**Background**

Installers hang displays and projectors from the steel beams of shops, halls and warehouses. Building owners rarely allow drilling or welding on the beam. We need a strut channel with beam clamps that lies across the underside of a beam and carries a threaded drop pipe. The pipe and its cables are bought separately. Trade suppliers will stock it; we expect to sell 6,000 kits a year.

**Goals**

- Carry 500 lb (2,224 N) hanging straight down, with no permanent bending, on any flange in the range.
- Fit flanges 75 to 325 mm wide and 4 to 17 mm thick, and come off again without a mark that matters.
- Let the fitter shift the hanging point across the beam after the kit is up, by at least 150 mm on a 300 mm flange, and lock it there.
- Let a cable bundle 20 mm across leave the top of the pipe.
- Keep the pipe from unscrewing once it is set.

**Constraints**

- The channel is the trade's 1-5/8 inch section, 41.3 mm square with a 22.2 mm mouth, so that stock strut fittings suit it.
- The pipe is 1-1/2 inch with NPT thread to ASME B1.20.1.
- The pipe's entry is no more than 130 mm below the underside of the flange, as ceilings are often close.
- The kit weighs no more than 3 kg; one person lifts it from a ladder.
- One size of spanner fits every fastener that carries the load. A small hex key may be used besides.
- It is used indoors in dry air. The drop pipes are black, and the fitting that they enter should match.
- Works cost is no more than 25 US dollars a kit, packed.

**Design reasoning**

**What the beam sees**

The kit must carry 500 lb, 2,224 N. The channel is a beam held near the two flange edges. I make it 457 mm long, which takes flanges up to 368 mm. The clamps then stand 378 mm apart, and a load at mid-span gives 2,224 × 378 / 4 = 210 Nm. The section has about 2,800 mm³ of modulus left where its back is slotted, so the stress is 75 MPa. Plain galvanised DX51D, 2.5 mm thick, will do, even if I count on only 140 MPa of yield.

Which way up? With the mouth against the beam, the pipe fitting would bolt through the slots. A 9.5 mm bolt moves only 19 mm in a 28.6 mm slot, then meets solid metal until the next one, and its nut is shut in under the flange. With the back against the beam and the mouth down, the fitting slides on the lips without steps. The mouth goes down.

**One clamp for 4 and 17 mm**

Each clamp is a square U-bolt round the channel with a plate across its legs. The heel of the plate stands on the channel and its toe reaches over the flange. The legs slide in until they touch the flange edge, so the fitter has a stop to feel for.

A flat plate is cheapest, but on a 17 mm flange it would climb from its heel, 24 mm behind the legs, to the flange corner, 4.8 mm in front. That is a 30° slope, resting on a corner. Loose packers would cure it and get dropped from ladders. I bend the heel down 19 mm instead, so that the toe is nearly level on the thickest flange and tips down onto thinner ones. A 4 mm flange needs 18° of tilt. Round 10.3 mm holes would jam on the legs at under 6°; slots 13.3 mm long allow 21°.

The nuts go to 6.8 Nm, about 3.6 kN a leg. The heel foot is 24.1 mm from the legs and the toe 21 mm, so the toe gets 24.1/45.1 of the pair's pull, 3.8 kN. With the load between the clamps, the nearer toe needs only about 1.9 kN, so the joint stays shut. The 8 mm plate is weakest across its slots, where 55.6 mm of width gives 593 mm³: 3.8 kN × 21 mm / 593 mm³ is 135 MPa, 0.4 of yield for S355.

On a thin flange, nuts straight on the plate would bear on one edge, 7.1 mm off the leg's axis. That is 25 Nm on a 3/8 inch thread with about 50 mm³ of modulus. With the pull added it makes about 580 MPa, against some 630 for grade 5. Over people's heads that is too little to spare, so a half-round rocker of 8 mm radius lies between each plate and its nuts, flat side up. At 18° it touches the plate only 8 × sin 18° = 2.5 mm off the legs' axis. If it slips on the slope, the end of the slot pushes on the leg too, and bends it as a pull 6.1 mm off the axis would: 3.6 × 6.1 = 22 Nm, or about 510 MPa with the pull added. Narrow flanges ask more of the legs, so I harden them to class 10.9, with some 900 MPa of yield.

**Sliding, then not sliding**

The pipe fitting is a plate under the lips, pulled up by two 3/8 inch bolts into a nut inside the channel. Two short strut nuts would work, but they are loose pieces to line up overhead, and they leave the plate unsupported across the mouth. At 26 Nm each bolt pulls 13.6 kN. The lips bear 31.8 mm apart, so the bending is 13.6 × 31.8 / 4 = 108 Nm. Even half the length of a 3 mm plate, 57 mm with no holes taken off, has only 86 mm³, which would mean 1,260 MPa.

So I use one long bar, grooved to ride on both lips, with a tongue between the grooves that backs the plate. The tongue stops 0.7 mm short of it. With lips ±0.3 and grooves ±0.2 the gap stays between 0.2 and 1.2 mm, so the lips are always gripped first; then the plate dishes and seats. I estimate that about 10 kN of each bolt's pull reaches the lips, to be confirmed by test. With the bolts slack the plate sees 1,112 N at 15.9 mm from each bolt to the socket, which is 206 MPa.

**Pipe in, cables out**

The bar closes the way up into the channel, so the cables must leave sideways. The socket is a tube with the taper thread at its mouth, a 26 × 42 mm window above and a rim for the weld. A wrenched pipe enters 17.3 mm; the thread is 20 deep and the window starts at 21.5. The whole comes to 69.85 mm. A 1/4 inch set screw below the window locks the pipe.

A one-piece iron casting would save the weld, but it needs a pattern and still has to be threaded, drilled and faced. Under the cost aim, stock S235 tube welded to a blanked plate is the better buy at 6,000 a year.

**Making it**

- Channel: slotted coil, roll formed and sheared. The section is standard, so existing strut rolls can run it.
- Clamp plates: 12,000 a year justify a die. The inside bend radius is 9.6 mm, 1.2 thicknesses, so I order the S355 in a cold-forming grade. The slots end only 5 mm from the bend, which would pull them out of shape, so they are cut after bending.
- U-bolts: 23MnB4 rod, threaded and bent soft, then hardened to class 10.9. Like the clamp plates, they get yellow zinc, but are baked between the plating and the yellow passivation, so that hydrogen can't crack them and the heat can't spoil the finish.
- Rockers: S235 half-round bar, sawn, drilled and plated in yellow zinc.
- Adapter plate: blanked from S355. The socket is turned from thick-walled tube, bored to the thread's taper, then milled. A plug through both bores centres them for welding. The plate leaves only 1.6 mm beside the tube, so the tube has a 2.5 mm bevel for the weld. The pair is powder coated black with its threads masked.
- Channel nut: S235 flat bar, sawn, milled, tapped and blackened.
- Bought: four hex nuts, two hex bolts with locking patches and the set screw.

For assembly, the set screw goes into the coated socket. The bar slides into the channel from one end, and the adapter is bolted up to it. Each clamp is put together, rocker under its slack nuts, and slid over an end, toe inward. For flanges under 114 mm, both clamps go on the same side of the adapter.

**Against the brief**

- 2,224 N between the clamps, on flanges from 115 mm: met by sums, with the legs at 510 of some 900 MPa even if a rocker slips; a load test must confirm it. Whether the lips take a set under the 26 Nm bolts is to be tested.
- 2,224 N on narrower flanges: met by sums, to be confirmed by a load test at 75 mm. The 114 mm adapter must then sit outside the clamps. At 75 mm wide the near toe carries 2,224 × 141.7 / 58.8 = 5.4 kN. A 6.35 mm clamp plate would reach 302 MPa; at 8 mm it sees 302 × (6.35 / 8)² = 190 MPa. The channel bends most here too: 3.14 kN at the far flange edge × 79.8 mm = 250 Nm, or 89 MPa. The legs see about 5 kN each, which would be 36 Nm with the nuts on an edge. On a rocker that has slipped it is 5 × 6.1 = 30.5 Nm, or 610 MPa. With 5 kN / 50 mm² = 100 MPa of pull that makes 710 MPa, which would bend grade 5 but is 0.8 of yield for class 10.9. Half inch U-bolts with 9.5 mm plates would do it too, but they take the kit just over 3 kg and need a second spanner.
- Flange range: met for fit, 63.5 to 368 mm wide and 3.2 to 19 mm thick, against 75 to 325 and 4 to 17. Removal: the clamps leave no holes, but whether the toe's edge marks the flange is to be tested.
- Adjustment: met for travel, 300 − 114.3 = 186 mm against 150. The lock relies on friction at the lips, so its hold is to be tested.
- Cable bundle: met for size, as the window is 26 × 42 mm and the bundle 20; how well stiff cables make the turn is to be tested.
- Pipe lock: to be tested. The wall gives the set screw only about 3 mm of thread, half its diameter, so 3 Nm is its limit.
- Strut section: met, 41.3 mm square with a 22.2 mm mouth, as asked.
- Pipe thread: met. A 44.45 mm bore would leave its crests up to 0.6 mm short of the standard at the inner end. The bore is therefore 43 mm, as 44.45 − 2 × 0.6 = 43.25, and widens along the thread to its taper, or the crests near the mouth would stand too high.
- Pipe entry: met, 69.85 + 3 + 41.3 = 114 mm below the flange, where 130 is allowed.
- Mass: met at nominal sizes, 2.93 kg against 3 kg. Weld and thick stock could use up the rest, so the first kits must be weighed; if they are over, a channel 25 mm shorter saves 60 g.
- One spanner: met, 9/16 inch throughout, with a 1/8 inch key.
- Black fitting: met. In plain zinc the two bolt heads would show bright, so those bolts are bought in black zinc.
- Dry indoor air: met. The steel is zinc coated, painted or blackened, apart from the channel's cut edges and the socket's masked threads.
- Cost: not costed, so the 25 US dollars aren't shown. Stamped plates, stock tube and standard fasteners serve it, but all pieces, finishes, assembly and packing must be priced before release.

Other points stay open. On a thin flange the legs can start to yield at about 12 Nm on the nuts, and the clamp plate does at about 18 Nm, so the fitter needs a torque wrench. The buyer must say whether fitters carry one; if they don't, they must be given one, as stouter U-bolts and clamp plates would take the kit over 3 kg and need a second spanner. The adapter plate yields locally as it first seats on the tongue, and the clamp plate dents a little under its rocker. Both come from tightening, but the buyer has still to say whether they count as permanent bending. If so, the adapter's bolts need a lower torque, with the grip on the lips tested at it, and the rocker needs a broader bearing. DX51D has no guaranteed yield, so the coil's certificate must state one. Side loads on the pipe are not rated.

The design can't be released until the clamps have held the full load, the other tests named above are passed, the kit is weighed and priced, and the buyer has answered.

design.py (build123d, millimetres) builds the pieces and their assembly, and ends with product, the parts list, where each made piece names the folder of its shop programs. Its other words: bodies: what moves as one, the first standing still; joins: how the copies of a body hold; joints: a tree, each at 0 in the pose drawn; after: joints that move first; holds_by: the pair that keeps a setting, or hand, or load; stops: copies that meet at the end of a range; followers: pushed along until they touch; order: each copy with the way it comes from, and how far; show: about six seconds of the product at work; stands: false if it is held, hung or bolted down; mounted: what a wall, door or bench holds; comes_out: pulls right out; carries: the load of its use; yearly: how many are made in a year; spec: the ratings, loads, sizes and flows of such a product; turn: leaves its place by turning; tools: tool points with their payload.

FILE: design.py
"""Beam clamp ceiling adapter: hangs a 1-1/2 inch drop pipe from a steel beam, rated 500 lb."""
from math import acos, atan, cos, degrees, hypot, radians, sin, tan

from build123d import *


INCH = 25.4

# Strut: the standard 1-5/8 inch section, which takes any strut nut or fitting
STRUT_SIDE = 41.3
STRUT_LENGTH = 18 * INCH
STRUT_WALL = 2.5
STRUT_MOUTH = 22.2
STRUT_BEND_R = 2  # the tightest inside radius that galvanised strip bears
LIP_HEIGHT = 7
LIP_R = (STRUT_SIDE - STRUT_MOUTH) / 4
SLOT_LENGTH = 9 / 8 * INCH
SLOT_WIDTH = 9 / 16 * INCH
SLOT_PITCH = 2 * INCH
SLOT_COUNT = 9

# Nuts and bolts: 3/8-16 UNC, ASME B18.2
BOLT_D = 3 / 8 * INCH
BOLT_PITCH = INCH / 16
BOLT_LENGTH = 3 / 4 * INCH
HEAD_HEIGHT = 15 / 64 * INCH
NUT_HEIGHT = 21 / 64 * INCH
HEX_FLATS = 9 / 16 * INCH
HEX_CHAMFER_ANGLE = 30
TIP_CHAMFER = 1
BOLT_HOLE_D = 13 / 32 * INCH

# Square U-bolt
LEG_SPACING = 52.5
LEG_LENGTH = 3.75 * INCH  # from the inside of the base
LEG_THREAD = 2.25 * INCH
U_BEND_R = 5  # inside; half the rod is the least that it bears

# Clamp plate
CLAMP_WIDTH = 3 * INCH
CLAMP_T = 8
JAW = 3 / 4 * INCH  # room for the beam's flange under the level toe
TOE_REACH = 21  # from the legs
HEEL_ROOT = 19  # from the legs to the inside corner
HEEL_ANGLE = 75
HEEL_REACH = HEEL_ROOT + JAW / tan(radians(HEEL_ANGLE))
HEEL_BEND_R = 9.6  # inside; the plate needs 1.2 times its thickness
LEG_SLOT = 13.3  # lets the plate tilt onto a thin flange while the legs stay upright; cut after bending

# Rocker: half-round bar across both legs, which keeps the nuts' pull near the legs' axis as the plate tilts
ROCKER_R = 8

# Adapter plate
PLATE_LENGTH = 4.5 * INCH
PLATE_WIDTH = 2.25 * INCH
PLATE_T = 3  # 11 gauge
PLATE_CORNER_R = INCH / 8
BOLT_SPACING = 3.375 * INCH

# Pipe socket
SOCKET_D = 2.125 * INCH
SOCKET_BORE = 43  # opened along the pipe thread to the taper of its crests
SOCKET_LENGTH = 2.75 * INCH
WINDOW_WIDTH = 26
WINDOW_HEIGHT = 42
WINDOW_R = 9
WINDOW_Z = 42.5  # its middle, above the mouth
EDGE_BREAK = 0.4
WELD_BEVEL = 2.5  # takes the weld, for which the plate's long sides leave only 1.6 of land

# Pipe thread: 1-1/2 NPT, ASME B1.20.1
NPT_D = 48.05  # major diameter at the mouth
NPT_PITCH = INCH / 11.5
NPT_TAPER = 1 / 16  # on the diameter
NPT_LENGTH = 20  # a pipe enters 10.7 by hand and 17.3 by wrench
NPT_END_D = NPT_D - NPT_TAPER * NPT_LENGTH  # the thread is cut tapered, and drawn plain at this small end

# Set screw: 1/4-20 UNC x 3/8, cup point, ASME B18.3
SET_D = INCH / 4
SET_PITCH = INCH / 20
SET_LENGTH = 3 / 8 * INCH
SET_KEY = INCH / 8
SET_CHAMFER = 0.7
SET_CUP_D = 3.2  # the cup is drawn flat
SET_Z = 0.2 * INCH  # above the mouth
SET_TIP_X = 7 / 8 * INCH  # by the pipe thread's crests, as shipped; it is backed out a turn and a half to let the pipe in

# Channel nut: a long strut nut, with a groove for each lip and a tongue that backs the plate across the mouth
BAR_WIDTH = 1.375 * INCH
BAR_T = INCH / 2
TONGUE_GAP = 0.7  # the plate grips the lips first, and seats on the tongue at full torque
GROOVE_WIDTH = 4.6
GROOVE_DEPTH = LIP_HEIGHT - TONGUE_GAP
GROOVE_SPACING = STRUT_MOUTH + STRUT_WALL
REBATE_DEPTH = 3.5  # clears the curl of the lips

# Places: the socket's mouth is at z = 0, and the strut runs along y
LIPS_Z = SOCKET_LENGTH + PLATE_T
WEB_Z = LIPS_Z + STRUT_SIDE
CLAMP_Z = WEB_Z + JAW
ROCKER_Z = CLAMP_Z + CLAMP_T
NUT_Z = ROCKER_Z + ROCKER_R
BAR_Z = LIPS_Z + TONGUE_GAP
ADAPTER_Y = 4
CLAMP_SPAN = 163
CLAMP_YS = [ADAPTER_Y + side * CLAMP_SPAN / 2 for side in (-1, 1)]
BOLT_YS = [ADAPTER_Y + side * BOLT_SPACING / 2 for side in (-1, 1)]
NUT_PLACES = [(side * LEG_SPACING / 2, y, NUT_Z) for y in CLAMP_YS for side in (-1, 1)]

UPWARD = (Align.CENTER, Align.CENTER, Align.MIN)


def make_strut():
    """Slotted channel along y, web up, its lips standing on z = 0."""
    side, mouth = STRUT_SIDE / 2, STRUT_MOUTH / 2
    with BuildPart() as strut:
        with BuildSketch(Plane.XZ):
            with BuildLine():
                FilletPolyline((-side, LIP_R), (-side, STRUT_SIDE), (side, STRUT_SIDE), (side, LIP_R),
                               radius=STRUT_BEND_R + STRUT_WALL)
                curl = ThreePointArc((side, LIP_R), (side - LIP_R, 0), (mouth, LIP_R))
                lip = Line((mouth, LIP_R), (mouth, LIP_HEIGHT))
                mirror([curl, lip], about=Plane.YZ)
                offset(amount=STRUT_WALL, side=Side.RIGHT)
            make_face()
        extrude(amount=STRUT_LENGTH / 2, both=True)
        with BuildSketch(Plane.XY.offset(STRUT_SIDE)):
            with GridLocations(0, SLOT_PITCH, 1, SLOT_COUNT):
                SlotOverall(SLOT_LENGTH, SLOT_WIDTH, rotation=90)
        extrude(amount=-STRUT_WALL, mode=Mode.SUBTRACT)
    return strut.part


def make_clamp_plate():
    """Toe toward +y, heel bent down at -y; the origin lies on the underside, between the slots."""
    with BuildPart() as plate:
        with BuildSketch(Plane.YZ):
            with BuildLine():
                FilletPolyline((TOE_REACH, 0), (-HEEL_ROOT, 0), (-HEEL_REACH, -JAW), radius=HEEL_BEND_R)
                offset(amount=CLAMP_T, side=Side.RIGHT)
            make_face()
        extrude(amount=CLAMP_WIDTH / 2, both=True)
        with BuildSketch():
            with GridLocations(LEG_SPACING, 0, 2, 1):
                SlotOverall(LEG_SLOT, BOLT_HOLE_D, rotation=90)
        extrude(amount=CLAMP_T, mode=Mode.SUBTRACT)
    return plate.part


def make_rocker():
    """Half-round bar along x, its round side resting on z = 0, drilled for both legs."""
    with BuildPart() as rocker:
        with BuildSketch(Plane.YZ):
            with BuildLine():
                ThreePointArc((-ROCKER_R, ROCKER_R), (0, 0), (ROCKER_R, ROCKER_R))
                Line((ROCKER_R, ROCKER_R), (-ROCKER_R, ROCKER_R))
            make_face()
        extrude(amount=CLAMP_WIDTH / 2, both=True)
        with GridLocations(LEG_SPACING, 0, 2, 1):
            Hole(BOLT_HOLE_D / 2)
    return rocker.part


def make_u_bolt():
    """Legs up; the origin lies on the inside of the base, where the strut sits."""
    leg, base = LEG_SPACING / 2, -BOLT_D / 2
    with BuildPart() as u_bolt:
        with BuildLine(Plane.XZ) as path:
            FilletPolyline((-leg, LEG_LENGTH), (-leg, base), (leg, base), (leg, LEG_LENGTH),
                           radius=U_BEND_R + BOLT_D / 2)
        with BuildSketch(Plane.XY.offset(LEG_LENGTH)):
            with Locations((-leg, 0)):
                Circle(BOLT_D / 2)
        sweep(path=path.wire())
        chamfer(u_bolt.edges().group_by(Axis.Z)[-1], TIP_CHAMFER)
    return u_bolt.part


def make_adapter_plate():
    """Flange of the socket, underside on z = 0; a plug through its opening centres the socket for welding."""
    with BuildPart() as plate:
        with BuildSketch():
            RectangleRounded(PLATE_WIDTH, PLATE_LENGTH, PLATE_CORNER_R)
        extrude(amount=PLATE_T)
        Hole(SOCKET_BORE / 2)
        with GridLocations(0, BOLT_SPACING, 1, 2):
            Hole(BOLT_HOLE_D / 2)
    return plate.part


def make_pipe_socket():
    """Tube with its threaded mouth on z = 0; the cable window and the set screw face +x."""
    with BuildPart() as socket:
        Cylinder(SOCKET_D / 2, SOCKET_LENGTH, align=UPWARD)
        Hole(SOCKET_BORE / 2)
        Cylinder(NPT_END_D / 2, NPT_LENGTH, align=UPWARD, mode=Mode.SUBTRACT)
        rims = socket.edges().filter_by(GeomType.CIRCLE).group_by(Axis.Z)
        mouth_inside, mouth_outside = rims[0].sort_by(SortBy.RADIUS)
        top_inside, top_outside = rims[-1].sort_by(SortBy.RADIUS)
        chamfer(mouth_inside, (NPT_D - NPT_END_D) / 2 + EDGE_BREAK)
        chamfer(top_outside, WELD_BEVEL)
        chamfer([mouth_outside, top_inside], EDGE_BREAK)
        with BuildSketch(Plane.YZ):
            with Locations((0, WINDOW_Z)):
                RectangleRounded(WINDOW_WIDTH, WINDOW_HEIGHT, WINDOW_R)
            with Locations((0, SET_Z)):
                Circle(SET_D / 2)
        extrude(amount=SOCKET_D, mode=Mode.SUBTRACT)
    return socket.part


def make_channel_nut():
    """Bar along y, its tongue on z = 0, tapped for both bolts."""
    rebate = (BAR_WIDTH - GROOVE_SPACING) / 2
    with BuildPart() as bar:
        Box(BAR_WIDTH, PLATE_LENGTH, BAR_T, align=UPWARD)
        with GridLocations(BAR_WIDTH - rebate, 0, 2, 1):
            Box(rebate, PLATE_LENGTH, REBATE_DEPTH, align=UPWARD, mode=Mode.SUBTRACT)
        with GridLocations(GROOVE_SPACING, 0, 2, 1):
            Box(GROOVE_WIDTH, PLATE_LENGTH, GROOVE_DEPTH, align=UPWARD, mode=Mode.SUBTRACT)
        with GridLocations(0, BOLT_SPACING, 1, 2):
            Hole(BOLT_D / 2)
    return bar.part


def hexagon(height):
    """Hexagon with chamfered corners, standing on z = 0."""
    flat = HEX_FLATS / 2
    with BuildPart() as body:
        with BuildSketch():
            corner = RegularPolygon(flat, 6, major_radius=False).radius
        extrude(amount=height)
        drop = (corner - flat) * tan(radians(HEX_CHAMFER_ANGLE))
        with BuildSketch(Plane.XZ):
            Polygon((0, 0), (flat, 0), (corner, drop), (corner, height - drop), (flat, height), (0, height), align=None)
        revolve(axis=Axis.Z, mode=Mode.INTERSECT)
    return body.part


def make_hex_nut():
    """Stands on z = 0."""
    with BuildPart() as nut:
        add(hexagon(NUT_HEIGHT))
        Hole(BOLT_D / 2)
    return nut.part


def make_hex_bolt():
    """The head stands on z = 0, and the shank points down."""
    with BuildPart() as bolt:
        add(hexagon(HEAD_HEIGHT))
        with BuildSketch():
            Circle(BOLT_D / 2)
        extrude(amount=-BOLT_LENGTH)
        chamfer(bolt.edges().group_by(Axis.Z)[0], TIP_CHAMFER)
    return bolt.part


def make_set_screw():
    """Cup point on z = 0, key socket up."""
    with BuildPart() as screw:
        Cylinder(SET_D / 2, SET_LENGTH, align=UPWARD)
        chamfer(screw.edges().group_by(Axis.Z)[0], (SET_D - SET_CUP_D) / 2)
        chamfer(screw.edges().group_by(Axis.Z)[-1], SET_CHAMFER)
        with BuildSketch(Plane.XY.offset(SET_LENGTH)):
            RegularPolygon(SET_KEY / 2, 6, major_radius=False)
        extrude(amount=-SET_KEY, mode=Mode.SUBTRACT)
    return screw.part


if __name__ == "__main__":
    clamp_plate, u_bolt, hex_nut, hex_bolt = make_clamp_plate(), make_u_bolt(), make_hex_nut(), make_hex_bolt()
    rocker = make_rocker()
    assembly = Compound(children=[
        Location((0, 0, LIPS_Z)) * make_strut(),  # Strut-1
        *[Location((0, y, LIPS_Z)) * u_bolt for y in CLAMP_YS],  # U-bolt
        Location((0, CLAMP_YS[0], CLAMP_Z)) * clamp_plate,  # Clamp plate-1
        Location((0, CLAMP_YS[1], CLAMP_Z), (0, 0, 180)) * clamp_plate,  # Clamp plate-2
        *[Location((0, y, ROCKER_Z)) * rocker for y in CLAMP_YS],  # Rocker
        *[Location(place, (0, 0, 30)) * hex_nut for place in NUT_PLACES],  # Hex nut
        Location((0, ADAPTER_Y, SOCKET_LENGTH)) * make_adapter_plate(),  # Adapter plate-1
        Location((0, ADAPTER_Y, 0)) * make_pipe_socket(),  # Pipe socket-1
        Location((0, ADAPTER_Y, BAR_Z)) * make_channel_nut(),  # Channel nut-1
        *[Location((0, y, SOCKET_LENGTH), (180, 0, 0)) * hex_bolt for y in BOLT_YS],  # Hex bolt
        Location((SET_TIP_X, ADAPTER_Y, SET_Z), (0, 90, 0)) * make_set_screw(),  # Set screw-1
    ])


def thread(male, d, pitch, start, end):
    return {"male": male, "d": d, "pitch": pitch, "from": start, "to": end}


def plate_sink(tilt):
    """How far the middle of a plate goes down the legs as it tips on its heel."""
    return (JAW + CLAMP_T / 2) * (1 - cos(radians(tilt))) + HEEL_REACH * sin(radians(tilt))


def nut_sink(tilt):
    """How far a rocker and its nuts follow, until the rocker bears on the tilted plate."""
    rise = (CLAMP_T / 2 + ROCKER_R) * (1 / cos(radians(tilt)) - 1)
    return plate_sink(tilt) - rise


def nuts(travel, *clamps):
    """Both nuts of each clamp, run up their legs by travel."""
    return {f"nut {2 * n - leg}": 360 * travel / BOLT_PITCH for n in clamps for leg in (1, 0)}


def both(joint, value):
    return {joint.format(n): value for n in (1, 2)}


# Rating and fitting. The legs always stand against the edges of the flange. On a flange narrower than the
# adapter plate is long, the adapter therefore sits outside the clamps, hard against one U-bolt.
RATED_NEWTONS = 2224  # 500 lb
FLANGE_WIDTHS = [2.5 * INCH, 14.5 * INCH]
THINNEST_FLANGE = INCH / 8
TORQUES = {"Hex bolt": 26, "Hex nut": 6.8, "Set screw": 3}  # for tightening, in Nm

YELLOW_ZINC = "#c2b04e yellow zinc"
SLACK = 2 * BOLT_PITCH
TOE_SHUT = degrees(acos(BOLT_D / hypot(LEG_SLOT, CLAMP_T)) - atan(CLAMP_T / LEG_SLOT))  # the slots' ends meet the legs
TOE_GRIP = 15  # the toe pinches a flange 7 thick
FREE_RUN = (CLAMP_SPAN - PLATE_LENGTH - BOLT_D) / 2  # between the adapter plate and each U-bolt
CLAMP_RUNS = [STRUT_LENGTH / 2 - INCH - abs(y) for y in CLAMP_YS]  # until the heel nears the end of the strut
ADAPTER_RANGE = [-FREE_RUN - CLAMP_RUNS[0], FREE_RUN + CLAMP_RUNS[1]]
CLAMP_STOPS = [-2 * FREE_RUN - run for run in reversed(CLAMP_RUNS)]  # with the rest at the far end
CLAMPS_SLACK = nuts(SLACK, 1, 2)
BOLTS_SLACK = both("bolt {}", 360)

product = {
    "name": "Beam clamp ceiling adapter for 1-1/2 inch pipe",
    "yearly": 6000,
    "pieces": {
        "Strut": {"folder": "strut", "material": "galvanised steel DX51D", "finish": "#d2d6e2 zinc steel"},
        "Clamp plate": {"folder": "clamp_plate", "material": "structural steel S355", "finish": YELLOW_ZINC},
        "U-bolt": {"folder": "u_bolt", "material": "bolt steel 23MnB4", "finish": YELLOW_ZINC,
                   "threads": [thread(True, BOLT_D, BOLT_PITCH, [x, 0, LEG_LENGTH], [x, 0, LEG_LENGTH - LEG_THREAD])
                               for x in (-LEG_SPACING / 2, LEG_SPACING / 2)]},
        "Rocker": {"folder": "rocker", "material": "mild steel S235", "finish": YELLOW_ZINC},
        "Adapter plate": {"folder": "adapter_plate", "material": "structural steel S355", "finish": "black powder paint"},
        "Pipe socket": {"folder": "pipe_socket", "material": "mild steel S235", "finish": "black powder paint",
                        "threads": [thread(False, NPT_END_D, NPT_PITCH, [0, 0, 0], [0, 0, NPT_LENGTH]),
                                    thread(False, SET_D, SET_PITCH, [SOCKET_D / 2, 0, SET_Z], [SET_TIP_X, 0, SET_Z])]},
        "Channel nut": {"folder": "channel_nut", "material": "mild steel S235", "finish": "blackened steel"},
        "Hex nut": {"bought": "hex nut 3/8-16 UNC, grade 5, ASME B18.2.2, yellow zinc plated", "material": "steel", "finish": YELLOW_ZINC,
                    "threads": [thread(False, BOLT_D, BOLT_PITCH, [0, 0, 0], [0, 0, NUT_HEIGHT])]},
        "Hex bolt": {"bought": "hex bolt 3/8-16 UNC x 3/4, grade 5, ASME B18.2.1, black zinc plated, with locking patch",
                     "material": "steel", "finish": "#25262a black zinc",
                     "threads": [thread(True, BOLT_D, BOLT_PITCH, [0, 0, 0], [0, 0, -BOLT_LENGTH])]},
        "Set screw": {"bought": "socket set screw 1/4-20 UNC x 3/8, cup point, ASME B18.3", "material": "steel", "finish": "blackened steel",
                      "threads": [thread(True, SET_D, SET_PITCH, [0, 0, SET_LENGTH], [0, 0, 0])]},
    },
    "bodies": {
        "strut": ["Strut-1"],
        "adapter": ["Channel nut-1"],
        "socket": ["Adapter plate-1", "Pipe socket-1"],
        "set screw": ["Set screw-1"],
        **{f"bolt {n}": [f"Hex bolt-{n}"] for n in (1, 2)},
        **{f"jaw {n}": [f"Clamp plate-{n}"] for n in (1, 2)},
        **{f"U-bolt {n}": [f"U-bolt-{n}"] for n in (1, 2)},
        **{f"rocker {n}": [f"Rocker-{n}"] for n in (1, 2)},
        **{f"nut {n}": [f"Hex nut-{n}"] for n in (1, 2, 3, 4)},
    },
    "joins": [["Pipe socket-1", "Adapter plate-1", "weld"]],  # MIG all round, filling the bevel to a 1.5 fillet; bead not drawn
    "joints": [
        # The bolts squeeze the lips. With a clamp taken off, the adapter also slides out of that end
        {"name": "adapter", "type": "slide", "on": "strut", "moves": "adapter", "at": [0, ADAPTER_Y, LIPS_Z], "axis": [0, 1, 0],
         "range": ADAPTER_RANGE, "holds_by": ["Channel nut-1", "Strut-1"],
         "after": {**BOLTS_SLACK, **CLAMPS_SLACK, "clamp 1": CLAMP_RUNS[0], "clamp 2": CLAMP_RUNS[1]}},
        # The socket sinks with the bolt heads as far as they are undone; one turn is given
        {"name": "socket", "type": "slide", "on": "adapter", "moves": "socket", "at": [0, ADAPTER_Y, LIPS_Z], "axis": [0, 0, -1],
         "range": [0, BOLT_PITCH], "after": BOLTS_SLACK, "holds_by": ["Hex bolt-1", "Adapter plate-1"]},
        {"name": "set screw", "type": "screw", "on": "socket", "moves": "set screw", "at": [SET_TIP_X, ADAPTER_Y, SET_Z],
         "axis": [1, 0, 0], "pitch": SET_PITCH, "range": [0, 360 * 4], "comes_out": True},
        *[{"name": f"bolt {n}", "type": "screw", "on": "adapter", "moves": f"bolt {n}", "at": [0, y, SOCKET_LENGTH],
           "axis": [0, 0, -1], "pitch": BOLT_PITCH, "range": [0, 360 * 10], "comes_out": True} for n, y in enumerate(BOLT_YS, 1)],
        # Each clamp slides along the strut; its nuts lock it once there is a flange under the toe
        *[{"name": f"clamp {n}", "type": "slide", "on": "strut", "moves": f"U-bolt {n}", "at": [0, CLAMP_YS[n - 1], LIPS_Z],
           "axis": [0, side, 0], "range": [CLAMP_STOPS[n - 1], CLAMP_RUNS[n - 1]], "comes_out": True,
           "after": {**BOLTS_SLACK, **CLAMPS_SLACK, f"clamp {other}": CLAMP_RUNS[other - 1], "adapter": ADAPTER_RANGE[other - 1]},
           "holds_by": [f"U-bolt-{n}", "Strut-1"]} for n, other, side in ((1, 2, -1), (2, 1, 1))],
        # Each plate tips on the upright legs to bring its toe onto the flange
        *[{"name": f"jaw {n}", "type": "turn-slide", "on": f"U-bolt {n}", "moves": f"jaw {n}",
           "at": [0, CLAMP_YS[n - 1], CLAMP_Z + CLAMP_T / 2], "axis": [0, 0, 1], "about": [side, 0, 0],
           "range": {"slide": [-plate_sink(TOE_SHUT), 0], "turn": [0, TOE_SHUT]},
           "holds_by": [f"Rocker-{n}", f"Clamp plate-{n}"]} for n, side in ((1, -1), (2, 1))],
        # Each rocker goes down the legs after its plate, and stays square to them
        *[{"name": f"rocker {n}", "type": "slide", "on": f"U-bolt {n}", "moves": f"rocker {n}",
           "at": [0, CLAMP_YS[n - 1], ROCKER_Z], "axis": [0, 0, 1], "range": [-nut_sink(TOE_SHUT), 0],
           "after": {f"jaw {n}.turn": TOE_SHUT}, "holds_by": [f"Rocker-{n}", f"Clamp plate-{n}"]} for n in (1, 2)],
        *[{"name": f"nut {n}", "type": "screw", "on": f"U-bolt {clamp}", "moves": f"nut {n}", "at": NUT_PLACES[n - 1],
           "axis": [0, 0, 1], "pitch": BOLT_PITCH, "range": [-360 * nut_sink(TOE_SHUT) / BOLT_PITCH, 360 * 13], "comes_out": True,
           "after": {f"jaw {clamp}.turn": TOE_SHUT}}
          for n, clamp in enumerate((1, 1, 2, 2), 1)],
    ],
    "stops": [
        {"joint": "adapter", "at": ADAPTER_RANGE[0], "between": ["Adapter plate-1", "U-bolt-1"]},
        {"joint": "adapter", "at": ADAPTER_RANGE[1], "between": ["Adapter plate-1", "U-bolt-2"]},
        {"joint": "socket", "at": 0, "between": ["Adapter plate-1", "Strut-1"]},
        {"joint": "socket", "at": BOLT_PITCH, "between": ["Adapter plate-1", "Hex bolt-1"]},
        *[{"joint": f"clamp {n}", "at": CLAMP_STOPS[n - 1], "between": [f"U-bolt-{n}", "Adapter plate-1"]} for n in (1, 2)],
        *[{"joint": f"jaw {n}.turn", "at": TOE_SHUT, "between": [f"Clamp plate-{n}", f"U-bolt-{n}"]} for n in (1, 2)],
    ],
    # Each plate sinks down its legs until the heel bears on the web, and its rocker sinks until it bears on the plate
    "followers": [
        *[{"joint": f"jaw {n}.slide", "between": [f"Clamp plate-{n}", "Strut-1"], "toward": -1} for n in (1, 2)],
        *[{"joint": f"rocker {n}", "between": [f"Rocker-{n}", f"Clamp plate-{n}"], "toward": -1} for n in (1, 2)],
    ],
    "order": [
        {"group": "adapter", "steps": [
            {"put": ["Adapter plate-1"]},
            {"put": ["Pipe socket-1"], "from": [0, 0, -1], "travel": 20},
            {"put": ["Set screw-1"], "from": [1, 0, 0], "travel": 15}]},
        *[{"group": f"clamp {n}", "steps": [
            {"put": [f"U-bolt-{n}"]},
            {"put": [f"Clamp plate-{n}"], "from": [0, 0, 1], "travel": 50},
            {"put": [f"Rocker-{n}"], "from": [0, 0, 1], "travel": 40},
            {"put": [f"Hex nut-{2 * n - 1}", f"Hex nut-{2 * n}"], "from": [0, 0, 1], "travel": 30}]} for n in (1, 2)],
        {"put": ["Strut-1"]},
        {"put": ["Channel nut-1"], "from": [0, -1, 0], "travel": 310},
        {"put": ["@adapter"], "from": [0, 0, -1], "travel": 30},
        {"put": ["Hex bolt-1", "Hex bolt-2"], "from": [0, 0, -1], "travel": 100},
        {"put": ["@clamp 1"], "from": [0, -1, 0], "travel": 190},
        {"put": ["@clamp 2"], "from": [0, 1, 0], "travel": 190},
    ],
    "show": [
        {"move": {**CLAMPS_SLACK, **BOLTS_SLACK, "socket": BOLT_PITCH, "set screw": 720}, "seconds": 0.8},
        {"move": both("clamp {}", 110), "seconds": 1},
        {"move": {"adapter": 100}, "seconds": 0.6},
        {"move": {"adapter": -100}, "seconds": 0.9},
        {"move": {"adapter": 0, **both("clamp {}", 0)}, "seconds": 1},
        {"move": both("jaw {}.turn", TOE_GRIP), "seconds": 0.5},
        {"move": {**nuts(-nut_sink(TOE_GRIP), 1, 2), **both("bolt {}", 0), "socket": 0, "set screw": 0}, "seconds": 1.4},
    ],
    "stands": False,
    "mounted": ["Clamp plate-1", "Clamp plate-2"],  # the beam carries the two toes, and the strut hangs in the U-bolts
    "carries": [{"on": ["Pipe socket-1"], "newtons": RATED_NEWTONS}],
    "spec": {
        "size": [STRUT_LENGTH, CLAMP_WIDTH, LIPS_Z + LEG_LENGTH],
        "grams": 2930,
        "flange": {"width": FLANGE_WIDTHS, "thickness": [THINNEST_FLANGE, JAW], "adapter_between_clamps_from": PLATE_LENGTH},
        "mates": [["Strut-1", "strut"], ["Channel nut-1", "strut nut"], ["Pipe socket-1", "1-1/2 NPT"]],
        "swap": {"pull": [0, 0, -1], "grip": "Pipe socket-1", "release": "two hex bolts", "live": False, "tools": True},
        "loads": [{"on": "Pipe socket-1", "newtons": RATED_NEWTONS, "way": [0, 0, -1], "at": [0, ADAPTER_Y, NPT_LENGTH / 2]},
                  {"joint": "bolt 1", "newton_metres": TORQUES["Hex bolt"]},
                  {"joint": "nut 1", "newton_metres": TORQUES["Hex nut"]},
                  {"joint": "set screw", "newton_metres": TORQUES["Set screw"]}],
    },
}
